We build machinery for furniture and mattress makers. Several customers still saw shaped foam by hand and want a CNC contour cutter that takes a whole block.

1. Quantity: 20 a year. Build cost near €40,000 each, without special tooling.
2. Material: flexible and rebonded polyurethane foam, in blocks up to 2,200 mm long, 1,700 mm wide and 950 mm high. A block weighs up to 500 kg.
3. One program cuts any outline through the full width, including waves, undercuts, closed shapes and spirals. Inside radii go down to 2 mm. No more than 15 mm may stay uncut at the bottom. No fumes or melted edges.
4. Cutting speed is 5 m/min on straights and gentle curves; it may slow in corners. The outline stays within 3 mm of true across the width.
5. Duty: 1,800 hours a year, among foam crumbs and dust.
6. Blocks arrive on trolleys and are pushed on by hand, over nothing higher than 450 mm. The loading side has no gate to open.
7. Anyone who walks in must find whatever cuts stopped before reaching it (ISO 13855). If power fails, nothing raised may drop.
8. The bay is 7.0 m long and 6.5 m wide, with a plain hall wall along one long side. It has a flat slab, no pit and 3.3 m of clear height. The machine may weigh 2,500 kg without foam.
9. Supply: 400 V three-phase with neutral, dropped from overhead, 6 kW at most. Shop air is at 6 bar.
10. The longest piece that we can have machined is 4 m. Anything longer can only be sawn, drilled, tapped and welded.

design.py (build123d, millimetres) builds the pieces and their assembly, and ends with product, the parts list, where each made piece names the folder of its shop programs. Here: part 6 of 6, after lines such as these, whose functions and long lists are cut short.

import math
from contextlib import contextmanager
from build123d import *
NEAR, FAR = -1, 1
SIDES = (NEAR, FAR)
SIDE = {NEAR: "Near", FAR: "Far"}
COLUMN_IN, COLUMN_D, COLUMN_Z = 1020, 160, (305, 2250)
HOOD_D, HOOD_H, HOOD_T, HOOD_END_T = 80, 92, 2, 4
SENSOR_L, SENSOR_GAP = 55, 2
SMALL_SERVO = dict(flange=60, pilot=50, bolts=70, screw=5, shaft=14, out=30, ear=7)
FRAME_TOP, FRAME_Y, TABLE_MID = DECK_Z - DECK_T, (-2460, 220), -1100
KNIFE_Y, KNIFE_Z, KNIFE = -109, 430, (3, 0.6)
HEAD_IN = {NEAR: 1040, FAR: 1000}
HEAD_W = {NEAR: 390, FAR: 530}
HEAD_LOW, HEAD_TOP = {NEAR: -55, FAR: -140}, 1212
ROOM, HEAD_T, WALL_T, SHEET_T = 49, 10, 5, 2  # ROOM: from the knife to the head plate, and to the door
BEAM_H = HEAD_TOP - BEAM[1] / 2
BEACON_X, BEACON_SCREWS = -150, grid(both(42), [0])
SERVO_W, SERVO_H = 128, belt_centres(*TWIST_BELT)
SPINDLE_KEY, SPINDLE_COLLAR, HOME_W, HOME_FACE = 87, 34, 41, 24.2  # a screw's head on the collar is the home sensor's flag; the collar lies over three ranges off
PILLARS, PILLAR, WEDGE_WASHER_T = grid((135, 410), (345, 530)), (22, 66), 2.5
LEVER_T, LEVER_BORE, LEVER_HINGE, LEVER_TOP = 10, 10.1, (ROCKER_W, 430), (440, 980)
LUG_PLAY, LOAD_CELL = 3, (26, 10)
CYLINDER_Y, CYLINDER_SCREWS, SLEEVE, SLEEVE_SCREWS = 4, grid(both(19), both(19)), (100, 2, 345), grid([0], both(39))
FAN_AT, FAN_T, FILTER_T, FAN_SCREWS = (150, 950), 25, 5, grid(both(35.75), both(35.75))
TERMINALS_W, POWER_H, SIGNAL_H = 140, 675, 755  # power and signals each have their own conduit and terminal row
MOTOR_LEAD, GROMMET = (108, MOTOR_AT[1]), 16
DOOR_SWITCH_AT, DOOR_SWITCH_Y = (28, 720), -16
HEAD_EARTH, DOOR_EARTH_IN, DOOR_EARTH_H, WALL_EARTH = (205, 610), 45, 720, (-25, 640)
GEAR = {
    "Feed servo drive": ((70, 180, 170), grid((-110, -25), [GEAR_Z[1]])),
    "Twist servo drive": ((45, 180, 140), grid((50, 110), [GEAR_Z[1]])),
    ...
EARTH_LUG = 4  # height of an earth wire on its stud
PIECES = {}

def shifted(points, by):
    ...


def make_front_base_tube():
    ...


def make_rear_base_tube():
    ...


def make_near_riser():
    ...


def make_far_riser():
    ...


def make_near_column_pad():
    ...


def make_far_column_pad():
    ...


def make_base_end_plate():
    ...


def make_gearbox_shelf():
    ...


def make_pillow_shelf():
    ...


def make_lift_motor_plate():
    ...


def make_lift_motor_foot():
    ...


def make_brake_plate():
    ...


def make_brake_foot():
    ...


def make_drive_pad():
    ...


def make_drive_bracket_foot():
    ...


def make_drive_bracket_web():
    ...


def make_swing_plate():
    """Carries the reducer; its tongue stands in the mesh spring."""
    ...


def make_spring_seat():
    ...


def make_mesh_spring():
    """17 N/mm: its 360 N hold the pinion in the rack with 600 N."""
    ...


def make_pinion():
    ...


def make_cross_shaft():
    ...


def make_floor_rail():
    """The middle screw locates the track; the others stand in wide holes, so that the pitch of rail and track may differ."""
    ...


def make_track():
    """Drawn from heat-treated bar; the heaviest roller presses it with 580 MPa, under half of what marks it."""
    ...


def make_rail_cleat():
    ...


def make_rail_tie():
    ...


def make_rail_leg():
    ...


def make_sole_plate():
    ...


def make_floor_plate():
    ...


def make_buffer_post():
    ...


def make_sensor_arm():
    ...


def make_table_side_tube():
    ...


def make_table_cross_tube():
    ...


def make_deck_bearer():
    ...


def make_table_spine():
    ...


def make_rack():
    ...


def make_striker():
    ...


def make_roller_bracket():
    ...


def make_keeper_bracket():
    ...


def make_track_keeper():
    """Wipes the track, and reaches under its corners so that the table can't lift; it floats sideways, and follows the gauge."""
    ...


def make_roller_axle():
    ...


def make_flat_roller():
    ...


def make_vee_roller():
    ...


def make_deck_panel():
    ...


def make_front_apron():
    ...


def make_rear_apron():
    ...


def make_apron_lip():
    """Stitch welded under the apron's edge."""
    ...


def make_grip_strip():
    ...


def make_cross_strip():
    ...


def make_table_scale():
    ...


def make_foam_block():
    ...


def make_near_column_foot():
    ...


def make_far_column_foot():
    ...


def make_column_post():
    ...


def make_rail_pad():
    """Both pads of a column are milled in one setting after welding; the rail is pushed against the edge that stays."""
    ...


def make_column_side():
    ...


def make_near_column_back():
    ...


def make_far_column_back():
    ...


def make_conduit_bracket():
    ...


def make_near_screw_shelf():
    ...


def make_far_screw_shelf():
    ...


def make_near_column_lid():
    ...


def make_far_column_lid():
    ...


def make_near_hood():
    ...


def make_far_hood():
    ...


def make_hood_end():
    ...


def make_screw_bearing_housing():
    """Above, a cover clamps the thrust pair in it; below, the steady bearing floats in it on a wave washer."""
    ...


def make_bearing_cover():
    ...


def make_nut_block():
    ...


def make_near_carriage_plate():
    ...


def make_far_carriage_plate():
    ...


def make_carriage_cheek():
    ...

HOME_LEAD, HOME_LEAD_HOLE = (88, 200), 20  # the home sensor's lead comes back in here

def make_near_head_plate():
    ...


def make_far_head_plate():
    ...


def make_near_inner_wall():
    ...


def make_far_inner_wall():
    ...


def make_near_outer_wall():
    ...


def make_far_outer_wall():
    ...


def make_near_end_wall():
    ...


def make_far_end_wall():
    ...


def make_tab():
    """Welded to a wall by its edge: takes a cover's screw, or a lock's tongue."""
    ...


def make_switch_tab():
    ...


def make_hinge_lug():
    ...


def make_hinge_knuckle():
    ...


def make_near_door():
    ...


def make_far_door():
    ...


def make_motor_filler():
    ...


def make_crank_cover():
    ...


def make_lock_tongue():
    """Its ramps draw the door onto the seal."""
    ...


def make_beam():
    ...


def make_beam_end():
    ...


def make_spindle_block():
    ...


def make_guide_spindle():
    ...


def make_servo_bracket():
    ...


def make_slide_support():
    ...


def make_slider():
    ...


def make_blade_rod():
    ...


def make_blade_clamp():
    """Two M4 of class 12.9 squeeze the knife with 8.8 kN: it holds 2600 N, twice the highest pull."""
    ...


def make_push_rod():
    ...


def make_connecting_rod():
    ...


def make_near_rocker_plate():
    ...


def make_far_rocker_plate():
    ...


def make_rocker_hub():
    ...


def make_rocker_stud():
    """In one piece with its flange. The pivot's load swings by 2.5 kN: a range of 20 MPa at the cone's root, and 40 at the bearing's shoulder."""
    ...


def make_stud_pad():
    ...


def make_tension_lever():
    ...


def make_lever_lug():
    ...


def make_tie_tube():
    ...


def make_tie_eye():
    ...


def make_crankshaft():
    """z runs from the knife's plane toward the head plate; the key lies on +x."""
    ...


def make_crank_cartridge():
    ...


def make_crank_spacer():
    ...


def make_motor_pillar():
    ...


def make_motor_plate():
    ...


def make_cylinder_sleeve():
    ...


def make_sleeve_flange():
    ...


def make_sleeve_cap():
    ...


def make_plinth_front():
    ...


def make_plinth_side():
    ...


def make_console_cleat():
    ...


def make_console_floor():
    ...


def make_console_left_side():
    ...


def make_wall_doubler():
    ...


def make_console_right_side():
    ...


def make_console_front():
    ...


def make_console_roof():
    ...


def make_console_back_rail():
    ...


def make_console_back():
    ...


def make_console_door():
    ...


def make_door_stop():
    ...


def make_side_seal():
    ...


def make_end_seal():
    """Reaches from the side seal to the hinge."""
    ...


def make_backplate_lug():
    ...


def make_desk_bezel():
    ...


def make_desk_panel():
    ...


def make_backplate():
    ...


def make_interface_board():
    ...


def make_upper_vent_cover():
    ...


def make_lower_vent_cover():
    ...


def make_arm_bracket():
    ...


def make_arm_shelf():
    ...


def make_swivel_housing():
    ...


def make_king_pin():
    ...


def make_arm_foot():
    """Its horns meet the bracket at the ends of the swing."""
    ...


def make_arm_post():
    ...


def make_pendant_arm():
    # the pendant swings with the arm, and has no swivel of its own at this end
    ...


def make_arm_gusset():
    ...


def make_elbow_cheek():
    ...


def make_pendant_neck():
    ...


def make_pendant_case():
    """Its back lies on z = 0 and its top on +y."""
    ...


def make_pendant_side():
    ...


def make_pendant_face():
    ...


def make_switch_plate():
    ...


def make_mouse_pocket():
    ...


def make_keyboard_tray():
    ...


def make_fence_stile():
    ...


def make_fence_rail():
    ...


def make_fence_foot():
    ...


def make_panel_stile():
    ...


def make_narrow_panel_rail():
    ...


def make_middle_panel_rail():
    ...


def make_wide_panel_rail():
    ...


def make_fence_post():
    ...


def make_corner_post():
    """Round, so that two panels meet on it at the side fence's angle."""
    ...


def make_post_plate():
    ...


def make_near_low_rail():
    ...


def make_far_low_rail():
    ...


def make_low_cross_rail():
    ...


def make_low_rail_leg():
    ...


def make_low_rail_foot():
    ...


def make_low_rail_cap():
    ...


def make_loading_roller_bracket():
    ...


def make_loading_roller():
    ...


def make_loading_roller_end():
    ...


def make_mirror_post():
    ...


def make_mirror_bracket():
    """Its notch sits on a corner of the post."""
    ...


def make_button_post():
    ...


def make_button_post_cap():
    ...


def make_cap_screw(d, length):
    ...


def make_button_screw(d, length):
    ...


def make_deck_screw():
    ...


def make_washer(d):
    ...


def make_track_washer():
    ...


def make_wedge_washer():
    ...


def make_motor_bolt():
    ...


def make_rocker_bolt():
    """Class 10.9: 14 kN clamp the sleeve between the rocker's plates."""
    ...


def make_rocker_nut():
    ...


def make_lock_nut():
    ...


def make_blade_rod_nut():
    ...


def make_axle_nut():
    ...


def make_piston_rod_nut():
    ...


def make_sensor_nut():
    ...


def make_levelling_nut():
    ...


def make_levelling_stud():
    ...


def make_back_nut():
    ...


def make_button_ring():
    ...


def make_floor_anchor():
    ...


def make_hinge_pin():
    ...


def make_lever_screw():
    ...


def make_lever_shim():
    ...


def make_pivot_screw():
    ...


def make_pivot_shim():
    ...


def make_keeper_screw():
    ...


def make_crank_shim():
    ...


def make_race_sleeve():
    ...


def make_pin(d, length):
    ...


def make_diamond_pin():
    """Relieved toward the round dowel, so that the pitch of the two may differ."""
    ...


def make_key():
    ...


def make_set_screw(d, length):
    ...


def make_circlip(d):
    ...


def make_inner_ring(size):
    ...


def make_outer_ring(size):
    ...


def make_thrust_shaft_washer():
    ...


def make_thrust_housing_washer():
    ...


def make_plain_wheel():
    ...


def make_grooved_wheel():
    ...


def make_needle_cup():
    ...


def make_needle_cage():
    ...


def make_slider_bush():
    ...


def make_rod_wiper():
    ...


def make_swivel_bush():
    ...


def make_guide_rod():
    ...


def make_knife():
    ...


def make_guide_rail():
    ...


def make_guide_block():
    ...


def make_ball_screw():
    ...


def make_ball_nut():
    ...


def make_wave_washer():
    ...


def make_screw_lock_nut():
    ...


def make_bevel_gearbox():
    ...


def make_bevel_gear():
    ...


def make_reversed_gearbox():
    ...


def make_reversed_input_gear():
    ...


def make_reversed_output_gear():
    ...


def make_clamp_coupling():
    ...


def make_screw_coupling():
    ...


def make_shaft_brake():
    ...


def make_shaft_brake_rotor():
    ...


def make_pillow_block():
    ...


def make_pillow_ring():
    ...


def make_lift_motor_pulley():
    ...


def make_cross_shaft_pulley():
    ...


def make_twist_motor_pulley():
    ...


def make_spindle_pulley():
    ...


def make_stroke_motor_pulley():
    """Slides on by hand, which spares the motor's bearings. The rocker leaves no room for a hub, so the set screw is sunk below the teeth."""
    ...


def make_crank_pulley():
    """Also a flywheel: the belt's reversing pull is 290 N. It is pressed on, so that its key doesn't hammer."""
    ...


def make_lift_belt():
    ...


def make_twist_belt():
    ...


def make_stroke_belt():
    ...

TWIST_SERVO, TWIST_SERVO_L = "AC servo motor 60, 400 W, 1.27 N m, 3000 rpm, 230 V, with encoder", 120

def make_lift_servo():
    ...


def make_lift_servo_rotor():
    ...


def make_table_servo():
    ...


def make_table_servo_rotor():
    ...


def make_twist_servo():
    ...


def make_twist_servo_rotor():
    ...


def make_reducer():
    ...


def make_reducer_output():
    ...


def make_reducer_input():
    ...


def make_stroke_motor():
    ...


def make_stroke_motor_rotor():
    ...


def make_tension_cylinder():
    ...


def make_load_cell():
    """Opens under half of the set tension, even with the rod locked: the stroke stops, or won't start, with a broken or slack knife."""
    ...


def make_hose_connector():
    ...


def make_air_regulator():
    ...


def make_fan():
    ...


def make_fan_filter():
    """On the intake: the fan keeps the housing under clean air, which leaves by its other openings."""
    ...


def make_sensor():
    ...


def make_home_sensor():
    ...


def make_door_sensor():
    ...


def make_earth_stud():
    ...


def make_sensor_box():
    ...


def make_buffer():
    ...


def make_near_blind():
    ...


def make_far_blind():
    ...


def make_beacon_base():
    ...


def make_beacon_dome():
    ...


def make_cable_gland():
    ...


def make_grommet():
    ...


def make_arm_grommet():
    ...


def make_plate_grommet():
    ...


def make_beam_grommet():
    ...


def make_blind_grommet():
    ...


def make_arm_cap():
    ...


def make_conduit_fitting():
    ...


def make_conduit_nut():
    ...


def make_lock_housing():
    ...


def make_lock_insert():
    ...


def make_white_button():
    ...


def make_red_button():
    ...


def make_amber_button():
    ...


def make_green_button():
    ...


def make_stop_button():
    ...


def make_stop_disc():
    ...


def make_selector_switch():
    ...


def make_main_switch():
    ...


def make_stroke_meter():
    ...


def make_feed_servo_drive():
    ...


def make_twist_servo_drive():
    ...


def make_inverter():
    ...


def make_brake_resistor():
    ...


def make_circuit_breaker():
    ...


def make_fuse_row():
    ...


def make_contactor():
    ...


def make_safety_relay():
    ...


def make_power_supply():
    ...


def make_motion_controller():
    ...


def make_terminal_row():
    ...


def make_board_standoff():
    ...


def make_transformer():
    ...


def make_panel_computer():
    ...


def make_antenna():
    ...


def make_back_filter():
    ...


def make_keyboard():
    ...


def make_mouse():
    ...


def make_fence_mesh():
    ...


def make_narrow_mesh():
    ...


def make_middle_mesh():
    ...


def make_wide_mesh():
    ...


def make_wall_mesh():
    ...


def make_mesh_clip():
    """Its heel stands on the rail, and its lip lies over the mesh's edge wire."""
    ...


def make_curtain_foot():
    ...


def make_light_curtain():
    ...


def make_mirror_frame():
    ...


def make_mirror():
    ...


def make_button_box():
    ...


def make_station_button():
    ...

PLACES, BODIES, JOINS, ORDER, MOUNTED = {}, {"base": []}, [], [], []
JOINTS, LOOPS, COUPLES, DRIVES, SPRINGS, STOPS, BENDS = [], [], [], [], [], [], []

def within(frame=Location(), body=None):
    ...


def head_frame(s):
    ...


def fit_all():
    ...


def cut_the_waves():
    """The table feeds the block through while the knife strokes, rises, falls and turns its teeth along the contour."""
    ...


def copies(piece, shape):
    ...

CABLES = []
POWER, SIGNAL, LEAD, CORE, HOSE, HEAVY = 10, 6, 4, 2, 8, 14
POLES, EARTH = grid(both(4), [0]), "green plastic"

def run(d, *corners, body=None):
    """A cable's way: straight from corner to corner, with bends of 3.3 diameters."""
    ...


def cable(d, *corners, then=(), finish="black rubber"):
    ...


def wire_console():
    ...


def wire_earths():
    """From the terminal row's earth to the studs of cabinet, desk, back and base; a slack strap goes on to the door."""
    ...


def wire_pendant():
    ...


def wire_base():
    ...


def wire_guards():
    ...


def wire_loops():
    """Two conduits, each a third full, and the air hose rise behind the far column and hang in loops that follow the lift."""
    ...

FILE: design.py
def wire_head(s):
    _, row_h, row_d = GEAR["Terminal row"][0]
    low, top, face = POWER_H - row_h / 2, SIGNAL_H + row_h / 2, ROOM - row_d

    def lead(d, *corners, **more):
        cable(d, *[(s * w, y, h) for w, y, h in corners], **more)

    def from_signals(w, y):
        """Down past the power row."""
        return (w, face, SIGNAL_H), (w, -18, SIGNAL_H), (w, -18, low - 30), (w, y, low - 100)

    socket = SERVO_H + SMALL_SERVO["flange"] / 2 + 15
    for start, back in (([(165, 36, low)], 60), (from_signals(180, 36), 20)):
        end = SERVO_W + TWIST_SERVO_L - back
        lead(SIGNAL, *start, (start[0][0], 36, socket + 120), (end, 0, socket + 40), (end, 0, socket))
    (w, h), plug = HOME_LEAD, HOME_FACE + SENSOR_L
    lead(LEAD, *from_signals(w, 30), (w, 30, h), (w, plug + 16, h), (w, plug + 16, 0), (HOME_W, plug + 16, 0), (HOME_W, plug, 0))
    for w, h in shifted(POLES, FAN_AT):
        lead(CORE, (w, 32, top), (w, 32, h - 40))
    w, h = DOOR_SWITCH_AT
    lead(LEAD, (w, SENSOR_GAP + SENSOR_L - ROOM, h), (w, 30, h), (w, 30, SIGNAL_H), (TERMINALS_W - 80, 30, SIGNAL_H))
    w, h = HEAD_EARTH
    lead(LEAD, (w, ROOM - EARTH_LUG, low), (w, ROOM - EARTH_LUG, h + 6), finish=EARTH)
    w, (y, h), on_door = HEAD_W[s] - WALL_T - EARTH_LUG, WALL_EARTH, (s * (HEAD_W[s] - DOOR_EARTH_IN), EARTH_LUG - ROOM)
    strap = run(LEAD, (*on_door, DOOR_EARTH_H - 12), (*on_door, DOOR_EARTH_H - 6), body=f"{SIDE[s]} door".lower())
    lead(LEAD, (w, y, h + 6), (w, y, h + 12), then=strap, finish=EARTH)
    if s == FAR:
        w, h = MOTOR_LEAD
        lead(POWER, (w, 26, low), (w, 26, h), (w, ROOM - PILLAR[1] - HEAD_T - 52, h))
        w, h = LEVER_TOP[0] - (LEVER_T + LOAD_CELL[1]) / 2, LEVER_TOP[1] - LOAD_CELL[0] / 2
        lead(LEAD, (w, CYLINDER_Y, h), (w, CYLINDER_Y, h - 35), (w, 26, h - 70), (w, 26, top + 55), (TERMINALS_W + 70, 26, top + 55), (TERMINALS_W + 70, 26, top))
        beacon, other = BEACON_X - HEAD_IN[FAR], -HEAD_IN[FAR] - HEAD_IN[NEAR]
        lead(LEAD, (66, 30, top), (66, 30, BEAM_H + 11), (30, 0, BEAM_H + 11), (beacon, 0, BEAM_H + 11), (beacon, 0, HEAD_TOP))
        signals, power = [(82, 30, top)], [(100, face, POWER_H), (100, -28, POWER_H), (100, -28, top + 30), (100, 30, top + 130)]
        for d, start, h in ((12, signals, BEAM_H + 3), (8, power, BEAM_H - 7)):
            rise = [*start, (start[0][0], 30, h), (30, 0, h)]
            lead(d, *rise, *[(other - w, y, h) for w, y, h in reversed(rise)])


def wire_all():
    wire_console()
    wire_earths()
    wire_pendant()
    wire_base()
    wire_guards()
    wire_loops()
    for s in SIDES:
        with within(head_frame(s), "bridge"):
            wire_head(s)


if __name__ == "__main__":
    fit_all()
    assembly = Compound(children=[
        *copies("Front base tube", make_front_base_tube()),  # Front base tube
        *copies("Rear base tube", make_rear_base_tube()),  # Rear base tube
        *copies("Gearbox shelf", make_gearbox_shelf()),  # Gearbox shelf
        *copies("Pillow shelf", make_pillow_shelf()),  # Pillow shelf
        *copies("Drive pad", make_drive_pad()),  # Drive pad
        *copies("Sole plate", make_sole_plate()),  # Sole plate
        *copies("Near riser", make_near_riser()),  # Near riser
        *copies("Near column pad", make_near_column_pad()),  # Near column pad
        *copies("Far riser", make_far_riser()),  # Far riser
        *copies("Far column pad", make_far_column_pad()),  # Far column pad
        *copies("Base end plate", make_base_end_plate()),  # Base end plate
        *copies("Earth stud", make_earth_stud()),  # Earth stud
        *copies("Floor plate", make_floor_plate()),  # Floor plate
        *copies("Levelling stud", make_levelling_stud()),  # Levelling stud
        *copies("Levelling nut", make_levelling_nut()),  # Levelling nut
        *copies("Rail tie", make_rail_tie()),  # Rail tie
        *copies("Rail leg", make_rail_leg()),  # Rail leg
        *copies("Buffer post", make_buffer_post()),  # Buffer post
        *copies("Sensor arm", make_sensor_arm()),  # Sensor arm
        *copies("Buffer", make_buffer()),  # Buffer
        *copies("Sensor", make_sensor()),  # Sensor
        *copies("Sensor nut", make_sensor_nut()),  # Sensor nut
        *copies("Floor anchor", make_floor_anchor()),  # Floor anchor
        *copies("Cross shaft", make_cross_shaft()),  # Cross shaft
        *copies("Cross shaft pulley", make_cross_shaft_pulley()),  # Cross shaft pulley
        *copies("Pin 6x36", make_pin(6, 36)),  # Pin 6x36
        *copies("Lift belt", make_lift_belt()),  # Lift belt
        *copies("Pillow block", make_pillow_block()),  # Pillow block
        *copies("Pillow ring", make_pillow_ring()),  # Pillow ring
        *copies("Set screw M5x6", make_set_screw(5, 6)),  # Set screw M5x6
        *copies("Brake plate", make_brake_plate()),  # Brake plate
        *copies("Brake foot", make_brake_foot()),  # Brake foot
        *copies("Shaft brake", make_shaft_brake()),  # Shaft brake
        *copies("Shaft brake rotor", make_shaft_brake_rotor()),  # Shaft brake rotor
        *copies("Cap screw M6x70", make_cap_screw(6, 70)),  # Cap screw M6x70
        *copies("Clamp coupling", make_clamp_coupling()),  # Clamp coupling
        *copies("Reversed gearbox", make_reversed_gearbox()),  # Reversed gearbox
        *copies("Reversed input gear", make_reversed_input_gear()),  # Reversed input gear
        *copies("Reversed output gear", make_reversed_output_gear()),  # Reversed output gear
        *copies("Bevel gearbox", make_bevel_gearbox()),  # Bevel gearbox
        *copies("Bevel gear", make_bevel_gear()),  # Bevel gear
        *copies("Cap screw M10x25", make_cap_screw(10, 25)),  # Cap screw M10x25
        *copies("Cap screw M10x20", make_cap_screw(10, 20)),  # Cap screw M10x20
        *copies("Screw coupling", make_screw_coupling()),  # Screw coupling
        *copies("Sensor box", make_sensor_box()),  # Sensor box
        *copies("Cap screw M4x35", make_cap_screw(4, 35)),  # Cap screw M4x35
        *copies("Lift motor plate", make_lift_motor_plate()),  # Lift motor plate
        *copies("Lift motor foot", make_lift_motor_foot()),  # Lift motor foot
        *copies("Lift servo", make_lift_servo()),  # Lift servo
        *copies("Lift servo rotor", make_lift_servo_rotor()),  # Lift servo rotor
        *copies("Lift motor pulley", make_lift_motor_pulley()),  # Lift motor pulley
        *copies("Cap screw M8x25", make_cap_screw(8, 25)),  # Cap screw M8x25
        *copies("Washer M8", make_washer(8)),  # Washer M8
        *copies("Cap screw M8x22", make_cap_screw(8, 22)),  # Cap screw M8x22
        *copies("Floor rail", make_floor_rail()),  # Floor rail
        *copies("Rail cleat", make_rail_cleat()),  # Rail cleat
        *copies("Track", make_track()),  # Track
        *copies("Track washer", make_track_washer()),  # Track washer
        *copies("Cap screw M5x12", make_cap_screw(5, 12)),  # Cap screw M5x12
        *copies("Cap screw M8x20", make_cap_screw(8, 20)),  # Cap screw M8x20
        *copies("Drive bracket foot", make_drive_bracket_foot()),  # Drive bracket foot
        *copies("Drive bracket web", make_drive_bracket_web()),  # Drive bracket web
        *copies("Spring seat", make_spring_seat()),  # Spring seat
        *copies("Cap screw M10x16", make_cap_screw(10, 16)),  # Cap screw M10x16
        *copies("Mesh spring", make_mesh_spring()),  # Mesh spring
        *copies("Swing plate", make_swing_plate()),  # Swing plate
        *copies("Pivot shim", make_pivot_shim()),  # Pivot shim
        *copies("Pivot screw", make_pivot_screw()),  # Pivot screw
        *copies("Lever shim", make_lever_shim()),  # Lever shim
        *copies("Lever screw", make_lever_screw()),  # Lever screw
        *copies("Reducer", make_reducer()),  # Reducer
        *copies("Reducer output", make_reducer_output()),  # Reducer output
        *copies("Reducer input", make_reducer_input()),  # Reducer input
        *copies("Pinion", make_pinion()),  # Pinion
        *copies("Table servo", make_table_servo()),  # Table servo
        *copies("Table servo rotor", make_table_servo_rotor()),  # Table servo rotor

        *copies("Set screw M6x6", make_set_screw(6, 6)),  # Set screw M6x6
        *copies("Track keeper", make_track_keeper()),  # Track keeper
        *copies("Table side tube", make_table_side_tube()),  # Table side tube
        *copies("Table cross tube", make_table_cross_tube()),  # Table cross tube
        *copies("Deck bearer", make_deck_bearer()),  # Deck bearer
        *copies("Table spine", make_table_spine()),  # Table spine
        *copies("Striker", make_striker()),  # Striker
        *copies("Roller bracket", make_roller_bracket()),  # Roller bracket
        *copies("Keeper bracket", make_keeper_bracket()),  # Keeper bracket
        *copies("Front apron", make_front_apron()),  # Front apron
        *copies("Apron lip", make_apron_lip()),  # Apron lip
        *copies("Rear apron", make_rear_apron()),  # Rear apron
        *copies("Rack", make_rack()),  # Rack
        *copies("Cap screw M6x14", make_cap_screw(6, 14)),  # Cap screw M6x14
        *copies("Vee roller", make_vee_roller()),  # Vee roller
        *copies("Inner ring 6001", make_inner_ring("6001")),  # Inner ring 6001
        *copies("Outer ring 6001", make_outer_ring("6001")),  # Outer ring 6001
        *copies("Roller axle", make_roller_axle()),  # Roller axle
        *copies("Circlip 12", make_circlip(12)),  # Circlip 12
        *copies("Axle nut", make_axle_nut()),  # Axle nut
        *copies("Flat roller", make_flat_roller()),  # Flat roller
        *copies("Deck panel", make_deck_panel()),  # Deck panel
        *copies("Deck screw", make_deck_screw()),  # Deck screw
        *copies("Grip strip", make_grip_strip()),  # Grip strip
        *copies("Cross strip", make_cross_strip()),  # Cross strip
        *copies("Table scale", make_table_scale()),  # Table scale
        *copies("Washer M6", make_washer(6)),  # Washer M6
        *copies("Keeper screw", make_keeper_screw()),  # Keeper screw
        *copies("Foam block", make_foam_block()),  # Foam block
        *copies("Pin 12x40", make_pin(12, 40)),  # Pin 12x40
        *copies("Diamond pin", make_diamond_pin()),  # Diamond pin
        *copies("Near column foot", make_near_column_foot()),  # Near column foot
        *copies("Column post", make_column_post()),  # Column post
        *copies("Rail pad", make_rail_pad()),  # Rail pad
        *copies("Near screw shelf", make_near_screw_shelf()),  # Near screw shelf
        *copies("Near column lid", make_near_column_lid()),  # Near column lid
        *copies("Near column back", make_near_column_back()),  # Near column back
        *copies("Column side", make_column_side()),  # Column side
        *copies("Guide rail", make_guide_rail()),  # Guide rail
        *copies("Cap screw M6x25", make_cap_screw(6, 25)),  # Cap screw M6x25
        *copies("Guide block", make_guide_block()),  # Guide block
        *copies("Screw bearing housing", make_screw_bearing_housing()),  # Screw bearing housing
        *copies("Wave washer", make_wave_washer()),  # Wave washer
        *copies("Ball screw", make_ball_screw()),  # Ball screw
        *copies("Ball nut", make_ball_nut()),  # Ball nut
        *copies("Nut block", make_nut_block()),  # Nut block
        *copies("Cap screw M8x30", make_cap_screw(8, 30)),  # Cap screw M8x30
        *copies("Inner ring 6205", make_inner_ring("6205")),  # Inner ring 6205
        *copies("Outer ring 6205", make_outer_ring("6205")),  # Outer ring 6205
        *copies("Inner ring 7205", make_inner_ring("7205")),  # Inner ring 7205
        *copies("Outer ring 7205", make_outer_ring("7205")),  # Outer ring 7205
        *copies("Bearing cover", make_bearing_cover()),  # Bearing cover
        *copies("Cap screw M4x12", make_cap_screw(4, 12)),  # Cap screw M4x12
        *copies("Screw lock nut", make_screw_lock_nut()),  # Screw lock nut
        *copies("Near carriage plate", make_near_carriage_plate()),  # Near carriage plate
        *copies("Carriage cheek", make_carriage_cheek()),  # Carriage cheek
        *copies("Cap screw M6x20", make_cap_screw(6, 20)),  # Cap screw M6x20
        *copies("Near hood", make_near_hood()),  # Near hood
        *copies("Hood end", make_hood_end()),  # Hood end
        *copies("Button screw M5x8", make_button_screw(5, 8)),  # Button screw M5x8
        *copies("Near blind", make_near_blind()),  # Near blind
        *copies("Cap screw M16x40", make_cap_screw(16, 40)),  # Cap screw M16x40
        *copies("Button screw M5x12", make_button_screw(5, 12)),  # Button screw M5x12
        *copies("Far column foot", make_far_column_foot()),  # Far column foot
        *copies("Far screw shelf", make_far_screw_shelf()),  # Far screw shelf
        *copies("Far column lid", make_far_column_lid()),  # Far column lid
        *copies("Far column back", make_far_column_back()),  # Far column back
        *copies("Conduit bracket", make_conduit_bracket()),  # Conduit bracket
        *copies("Far carriage plate", make_far_carriage_plate()),  # Far carriage plate
        *copies("Conduit fitting", make_conduit_fitting()),  # Conduit fitting
        *copies("Conduit nut", make_conduit_nut()),  # Conduit nut
        *copies("Cable gland", make_cable_gland()),  # Cable gland
        *copies("Back nut", make_back_nut()),  # Back nut
        *copies("Far hood", make_far_hood()),  # Far hood
        *copies("Far blind", make_far_blind()),  # Far blind
        *copies("Near head plate", make_near_head_plate()),  # Near head plate
        *copies("Near inner wall", make_near_inner_wall()),  # Near inner wall
        *copies("Near outer wall", make_near_outer_wall()),  # Near outer wall
        *copies("Near end wall", make_near_end_wall()),  # Near end wall
        *copies("Tab", make_tab()),  # Tab
        *copies("Hinge lug", make_hinge_lug()),  # Hinge lug
        *copies("Switch tab", make_switch_tab()),  # Switch tab
        *copies("Plate grommet", make_plate_grommet()),  # Plate grommet
        *copies("Door sensor", make_door_sensor()),  # Door sensor
        *copies("Spindle block", make_spindle_block()),  # Spindle block
        *copies("Inner ring 6004", make_inner_ring("6004")),  # Inner ring 6004
        *copies("Outer ring 6004", make_outer_ring("6004")),  # Outer ring 6004
        *copies("Guide spindle", make_guide_spindle()),  # Guide spindle
        *copies("Grooved wheel", make_grooved_wheel()),  # Grooved wheel
        *copies("Pin 3x24", make_pin(3, 24)),  # Pin 3x24
        *copies("Plain wheel", make_plain_wheel()),  # Plain wheel
        *copies("Cap screw M6x8", make_cap_screw(6, 8)),  # Cap screw M6x8
        *copies("Circlip 20", make_circlip(20)),  # Circlip 20
        *copies("Key", make_key()),  # Key
        *copies("Spindle pulley", make_spindle_pulley()),  # Spindle pulley
        *copies("Cap screw M6x90", make_cap_screw(6, 90)),  # Cap screw M6x90
        *copies("Twist belt", make_twist_belt()),  # Twist belt
        *copies("Twist servo", make_twist_servo()),  # Twist servo
        *copies("Twist servo rotor", make_twist_servo_rotor()),  # Twist servo rotor
        *copies("Twist motor pulley", make_twist_motor_pulley()),  # Twist motor pulley
        *copies("Servo bracket", make_servo_bracket()),  # Servo bracket
        *copies("Cap screw M5x16", make_cap_screw(5, 16)),  # Cap screw M5x16
        *copies("Home sensor", make_home_sensor()),  # Home sensor
        *copies("Pin 6x20", make_pin(6, 20)),  # Pin 6x20
        *copies("Stud pad", make_stud_pad()),  # Stud pad
        *copies("Rocker stud", make_rocker_stud()),  # Rocker stud
        *copies("Rocker hub", make_rocker_hub()),  # Rocker hub
        *copies("Near rocker plate", make_near_rocker_plate()),  # Near rocker plate
        *copies("Button screw M5x10", make_button_screw(5, 10)),  # Button screw M5x10
        *copies("Rocker bolt", make_rocker_bolt()),  # Rocker bolt
        *copies("Race sleeve", make_race_sleeve()),  # Race sleeve
        *copies("Fan filter", make_fan_filter()),  # Fan filter
        *copies("Fan", make_fan()),  # Fan
        *copies("Cap screw M4x40", make_cap_screw(4, 40)),  # Cap screw M4x40
        *copies("Terminal row", make_terminal_row()),  # Terminal row
        *copies("Button screw M4x10", make_button_screw(4, 10)),  # Button screw M4x10
        *copies("Slider", make_slider()),  # Slider
        *copies("Slider bush", make_slider_bush()),  # Slider bush
        *copies("Rod wiper", make_rod_wiper()),  # Rod wiper
        *copies("Inner ring 6900", make_inner_ring("6900")),  # Inner ring 6900
        *copies("Outer ring 6900", make_outer_ring("6900")),  # Outer ring 6900
        *copies("Thrust housing washer", make_thrust_housing_washer()),  # Thrust housing washer
        *copies("Thrust shaft washer", make_thrust_shaft_washer()),  # Thrust shaft washer
        *copies("Blade rod", make_blade_rod()),  # Blade rod
        *copies("Pin 2x10", make_pin(2, 10)),  # Pin 2x10
        *copies("Blade rod nut", make_blade_rod_nut()),  # Blade rod nut
        *copies("Push rod", make_push_rod()),  # Push rod
        *copies("Needle cup", make_needle_cup()),  # Needle cup
        *copies("Needle cage", make_needle_cage()),  # Needle cage
        *copies("Pin 10x36", make_pin(10, 36)),  # Pin 10x36
        *copies("Guide rod", make_guide_rod()),  # Guide rod
        *copies("Slide support", make_slide_support()),  # Slide support
        *copies("Far head plate", make_far_head_plate()),  # Far head plate
        *copies("Far inner wall", make_far_inner_wall()),  # Far inner wall
        *copies("Far outer wall", make_far_outer_wall()),  # Far outer wall
        *copies("Far end wall", make_far_end_wall()),  # Far end wall
        *copies("Button screw M8x10", make_button_screw(8, 10)),  # Button screw M8x10
        *copies("Tension lever", make_tension_lever()),  # Tension lever
        *copies("Lever lug", make_lever_lug()),  # Lever lug
        *copies("Far rocker plate", make_far_rocker_plate()),  # Far rocker plate
        *copies("Crank cartridge", make_crank_cartridge()),  # Crank cartridge
        *copies("Inner ring 6204", make_inner_ring("6204")),  # Inner ring 6204
        *copies("Outer ring 6204", make_outer_ring("6204")),  # Outer ring 6204
        *copies("Crank spacer", make_crank_spacer()),  # Crank spacer
        *copies("Inner ring NJ204", make_inner_ring("NJ204")),  # Inner ring NJ204
        *copies("Outer ring NJ204", make_outer_ring("NJ204")),  # Outer ring NJ204
        *copies("Crankshaft", make_crankshaft()),  # Crankshaft
        *copies("Pin 10x24", make_pin(10, 24)),  # Pin 10x24
        *copies("Stroke belt", make_stroke_belt()),  # Stroke belt
        *copies("Crank pulley", make_crank_pulley()),  # Crank pulley
        *copies("Crank shim", make_crank_shim()),  # Crank shim
        *copies("Connecting rod", make_connecting_rod()),  # Connecting rod
        *copies("Motor pillar", make_motor_pillar()),  # Motor pillar
        *copies("Tension cylinder", make_tension_cylinder()),  # Tension cylinder
        *copies("Cap screw M6x16", make_cap_screw(6, 16)),  # Cap screw M6x16
        *copies("Load cell", make_load_cell()),  # Load cell
        *copies("Piston rod nut", make_piston_rod_nut()),  # Piston rod nut
        *copies("Cylinder sleeve", make_cylinder_sleeve()),  # Cylinder sleeve
        *copies("Sleeve flange", make_sleeve_flange()),  # Sleeve flange
        *copies("Sleeve cap", make_sleeve_cap()),  # Sleeve cap
        *copies("Hose connector", make_hose_connector()),  # Hose connector
        *copies("Air regulator", make_air_regulator()),  # Air regulator
        *copies("Beam", make_beam()),  # Beam
        *copies("Beam end", make_beam_end()),  # Beam end
        *copies("Beacon base", make_beacon_base()),  # Beacon base
        *copies("Beacon dome", make_beacon_dome()),  # Beacon dome
        *copies("Button screw M4x8", make_button_screw(4, 8)),  # Button screw M4x8
        *copies("Beam grommet", make_beam_grommet()),  # Beam grommet
        *copies("Tie tube", make_tie_tube()),  # Tie tube
        *copies("Tie eye", make_tie_eye()),  # Tie eye
        *copies("Cap screw M4x20", make_cap_screw(4, 20)),  # Cap screw M4x20
        *copies("Lock nut", make_lock_nut()),  # Lock nut
        *copies("Knife", make_knife()),  # Knife
        *copies("Rocker nut", make_rocker_nut()),  # Rocker nut
        *copies("Blade clamp", make_blade_clamp()),  # Blade clamp
        *copies("Motor plate", make_motor_plate()),  # Motor plate
        *copies("Stroke motor", make_stroke_motor()),  # Stroke motor
        *copies("Stroke motor rotor", make_stroke_motor_rotor()),  # Stroke motor rotor
        *copies("Stroke motor pulley", make_stroke_motor_pulley()),  # Stroke motor pulley
        *copies("Set screw M4x5", make_set_screw(4, 5)),  # Set screw M4x5
        *copies("Wedge washer", make_wedge_washer()),  # Wedge washer
        *copies("Motor bolt", make_motor_bolt()),  # Motor bolt
        *copies("Motor filler", make_motor_filler()),  # Motor filler
        *copies("Grommet", make_grommet()),  # Grommet
        *copies("Crank cover", make_crank_cover()),  # Crank cover
        *copies("Near door", make_near_door()),  # Near door
        *copies("Hinge knuckle", make_hinge_knuckle()),  # Hinge knuckle
        *copies("Lock housing", make_lock_housing()),  # Lock housing
        *copies("Lock insert", make_lock_insert()),  # Lock insert
        *copies("Lock tongue", make_lock_tongue()),  # Lock tongue
        *copies("Hinge pin", make_hinge_pin()),  # Hinge pin
        *copies("Far door", make_far_door()),  # Far door
        *copies("Console floor", make_console_floor()),  # Console floor
        *copies("Plinth side", make_plinth_side()),  # Plinth side
        *copies("Plinth front", make_plinth_front()),  # Plinth front
        *copies("Console cleat", make_console_cleat()),  # Console cleat
        *copies("Console left side", make_console_left_side()),  # Console left side
        *copies("Console right side", make_console_right_side()),  # Console right side
        *copies("Backplate lug", make_backplate_lug()),  # Backplate lug
        *copies("Console front", make_console_front()),  # Console front
        *copies("Door stop", make_door_stop()),  # Door stop
        *copies("Wall doubler", make_wall_doubler()),  # Wall doubler
        *copies("Console roof", make_console_roof()),  # Console roof
        *copies("Console back rail", make_console_back_rail()),  # Console back rail
        *copies("Side seal", make_side_seal()),  # Side seal
        *copies("End seal", make_end_seal()),  # End seal
        *copies("Console door", make_console_door()),  # Console door
        *copies("Main switch", make_main_switch()),  # Main switch
        *copies("Button ring", make_button_ring()),  # Button ring
        *copies("Antenna", make_antenna()),  # Antenna
        *copies("Blind grommet", make_blind_grommet()),  # Blind grommet
        *copies("Transformer", make_transformer()),  # Transformer
        *copies("Upper vent cover", make_upper_vent_cover()),  # Upper vent cover
        *copies("Lower vent cover", make_lower_vent_cover()),  # Lower vent cover
        *copies("Desk bezel", make_desk_bezel()),  # Desk bezel
        *copies("Desk panel", make_desk_panel()),  # Desk panel
        *copies("White button", make_white_button()),  # White button
        *copies("Red button", make_red_button()),  # Red button
        *copies("Amber button", make_amber_button()),  # Amber button
        *copies("Stop disc", make_stop_disc()),  # Stop disc
        *copies("Stop button", make_stop_button()),  # Stop button
        *copies("Selector switch", make_selector_switch()),  # Selector switch
        *copies("Stroke meter", make_stroke_meter()),  # Stroke meter
        *copies("Arm bracket", make_arm_bracket()),  # Arm bracket
        *copies("Arm shelf", make_arm_shelf()),  # Arm shelf
        *copies("Swivel housing", make_swivel_housing()),  # Swivel housing
        *copies("Swivel bush", make_swivel_bush()),  # Swivel bush
        *copies("King pin", make_king_pin()),  # King pin
        *copies("Arm foot", make_arm_foot()),  # Arm foot
        *copies("Arm post", make_arm_post()),  # Arm post
        *copies("Pendant arm", make_pendant_arm()),  # Pendant arm
        *copies("Arm gusset", make_arm_gusset()),  # Arm gusset
        *copies("Pendant neck", make_pendant_neck()),  # Pendant neck
        *copies("Arm grommet", make_arm_grommet()),  # Arm grommet
        *copies("Arm cap", make_arm_cap()),  # Arm cap
        *copies("Elbow cheek", make_elbow_cheek()),  # Elbow cheek
        *copies("Pendant case", make_pendant_case()),  # Pendant case
        *copies("Pendant side", make_pendant_side()),  # Pendant side
        *copies("Keyboard tray", make_keyboard_tray()),  # Keyboard tray
        *copies("Cap screw M6x10", make_cap_screw(6, 10)),  # Cap screw M6x10
        *copies("Pendant face", make_pendant_face()),  # Pendant face
        *copies("Panel computer", make_panel_computer()),  # Panel computer
        *copies("Switch plate", make_switch_plate()),  # Switch plate
        *copies("Button screw M3x6", make_button_screw(3, 6)),  # Button screw M3x6
        *copies("Green button", make_green_button()),  # Green button
        *copies("Mouse pocket", make_mouse_pocket()),  # Mouse pocket
        *copies("Mouse", make_mouse()),  # Mouse
        *copies("Keyboard", make_keyboard()),  # Keyboard
        *copies("Circlip 40", make_circlip(40)),  # Circlip 40
        *copies("Backplate", make_backplate()),  # Backplate
        *copies("Feed servo drive", make_feed_servo_drive()),  # Feed servo drive
        *copies("Twist servo drive", make_twist_servo_drive()),  # Twist servo drive
        *copies("Inverter", make_inverter()),  # Inverter
        *copies("Brake resistor", make_brake_resistor()),  # Brake resistor
        *copies("Fuse row", make_fuse_row()),  # Fuse row
        *copies("Circuit breaker", make_circuit_breaker()),  # Circuit breaker
        *copies("Contactor", make_contactor()),  # Contactor
        *copies("Safety relay", make_safety_relay()),  # Safety relay
        *copies("Power supply", make_power_supply()),  # Power supply
        *copies("Motion controller", make_motion_controller()),  # Motion controller
        *copies("Board standoff", make_board_standoff()),  # Board standoff
        *copies("Interface board", make_interface_board()),  # Interface board
        *copies("Cap screw M3x6", make_cap_screw(3, 6)),  # Cap screw M3x6
        *copies("Console back", make_console_back()),  # Console back
        *copies("Back filter", make_back_filter()),  # Back filter
        *copies("Fence stile", make_fence_stile()),  # Fence stile
        *copies("Fence rail", make_fence_rail()),  # Fence rail
        *copies("Fence mesh", make_fence_mesh()),  # Fence mesh
        *copies("Fence foot", make_fence_foot()),  # Fence foot
        *copies("Post plate", make_post_plate()),  # Post plate
        *copies("Fence post", make_fence_post()),  # Fence post
        *copies("Wall mesh", make_wall_mesh()),  # Wall mesh
        *copies("Corner post", make_corner_post()),  # Corner post
        *copies("Panel stile", make_panel_stile()),  # Panel stile
        *copies("Wide panel rail", make_wide_panel_rail()),  # Wide panel rail
        *copies("Wide mesh", make_wide_mesh()),  # Wide mesh
        *copies("Mesh clip", make_mesh_clip()),  # Mesh clip
        *copies("Cap screw M5x8", make_cap_screw(5, 8)),  # Cap screw M5x8
        *copies("Narrow panel rail", make_narrow_panel_rail()),  # Narrow panel rail
        *copies("Narrow mesh", make_narrow_mesh()),  # Narrow mesh
        *copies("Middle panel rail", make_middle_panel_rail()),  # Middle panel rail
        *copies("Middle mesh", make_middle_mesh()),  # Middle mesh
        *copies("Low cross rail", make_low_cross_rail()),  # Low cross rail
        *copies("Near low rail", make_near_low_rail()),  # Near low rail
        *copies("Low rail cap", make_low_rail_cap()),  # Low rail cap
        *copies("Far low rail", make_far_low_rail()),  # Far low rail
        *copies("Low rail leg", make_low_rail_leg()),  # Low rail leg
        *copies("Low rail foot", make_low_rail_foot()),  # Low rail foot
        *copies("Loading roller bracket", make_loading_roller_bracket()),  # Loading roller bracket
        *copies("Loading roller", make_loading_roller()),  # Loading roller
        *copies("Loading roller end", make_loading_roller_end()),  # Loading roller end
        *copies("Curtain foot", make_curtain_foot()),  # Curtain foot
        *copies("Light curtain", make_light_curtain()),  # Light curtain
        *copies("Mirror post", make_mirror_post()),  # Mirror post
        *copies("Mirror bracket", make_mirror_bracket()),  # Mirror bracket
        *copies("Mirror frame", make_mirror_frame()),  # Mirror frame
        *copies("Mirror", make_mirror()),  # Mirror
        *copies("Button post", make_button_post()),  # Button post
        *copies("Button post cap", make_button_post_cap()),  # Button post cap
        *copies("Button box", make_button_box()),  # Button box
        *copies("Station button", make_station_button()),  # Station button
        *copies("Cap screw M4x8", make_cap_screw(4, 8)),  # Cap screw M4x8
    ])

    product = {
        "name": "CNC foam contour cutter with oscillating knife",
        "yearly": 20,
        "pieces": PIECES,
        "bodies": BODIES,
        # long seams in sheet are stitch welds, and screws in the heads and drives are set with threadlocker; the joins don't tell these apart
        "joins": JOINS,
        "joints": JOINTS,
        "loops": LOOPS,
        "couples": COUPLES,
        "springs": SPRINGS,
        "stops": STOPS,
        "bends": BENDS,
        "drives": DRIVES,
        "tools": [
            {"on": "Knife-1", "at": [0, KNIFE_Y, KNIFE_Z], "payload_kg": 2},
            {"on": "Table cross tube-4", "at": [0, TABLE_MID, FRAME_TOP], "payload_kg": 500},
        ],
        # Rails: 400 V three-phase, 20 A: mains cable (5 x 4 mm2), main switch, circuit breaker, contactor, fuse row, then the feed drives and the inverter.
        #        230 V, 6 A each: one phase and the neutral, by the same way, for each twist drive.
        #        230 V, 1 A: one phase and the neutral from the circuit breaker, by fuse row and transformer, for the power supply.
        #        24 V, 7.5 A: power supply, for controller, panel computer, safety relay, interface board, brakes, sensors, fans and beacon.
        #        Earth: the mains' core to the terminal rows, on to the studs of console, base, heads and doors, and a core in each cable to a motor or the transformer.
        # Table servo (9 A peak) and lift servo (13 A peak): a feed servo drive each, by a motor cable (4 x 1.5 mm2) and an encoder cable.
        # Lift servo's brake (0.8 A, a pair in its motor cable) and shaft brake (1.25 A, a cable of its own): two instant contacts of the safety relay,
        #        in series with the relay on the interface board. Both close without power.
        # Twist servos (8 A peak): a twist servo drive each. Stroke motor (3.3 A): the inverter. They share the power conduit (150 of 415 mm2) and terminal row.
        # Twist encoders, home sensors, door sensors, load cell, fans and beacon: the signal conduit (145 mm2) and terminal row (34 cores), screened.
        #        A power trunk and a signal trunk go on through the beam to the near head.
        # Table and lift limit and home sensors: sensor box, one trunk cable, the interface board's inputs.
        # Stop buttons, door sensors, light curtain and load cell: the safety relay; the station resets it. At once it closes both brakes and calls a quick stop:
        #        the inverter puts the stroke's 125 J into its resistor in 0.2 s, for which ISO 13855 asks 530 from curtain to knife, and there are 800.
        #        After 0.5 s it opens the five drives' safe torque off and drops the contactor.
        # Air: the shop's line, the hanging hose, the regulator and its two valves, then rod lock and cylinder.
        "cables": CABLES,
        "order": ORDER,
        "show": cut_the_waves(),
        "carries": [{"on": [f"Deck panel-{k}" for k in range(1, 5)], "newtons": 4900}],
        "stands": False,
        "mounted": MOUNTED,  # the floor plates and their anchors
        "spec": {"grams": 1900000, "size": [None, None, COLUMN_Z[1] + HOOD_H], "volts": 400, "watts": 6000},
    }
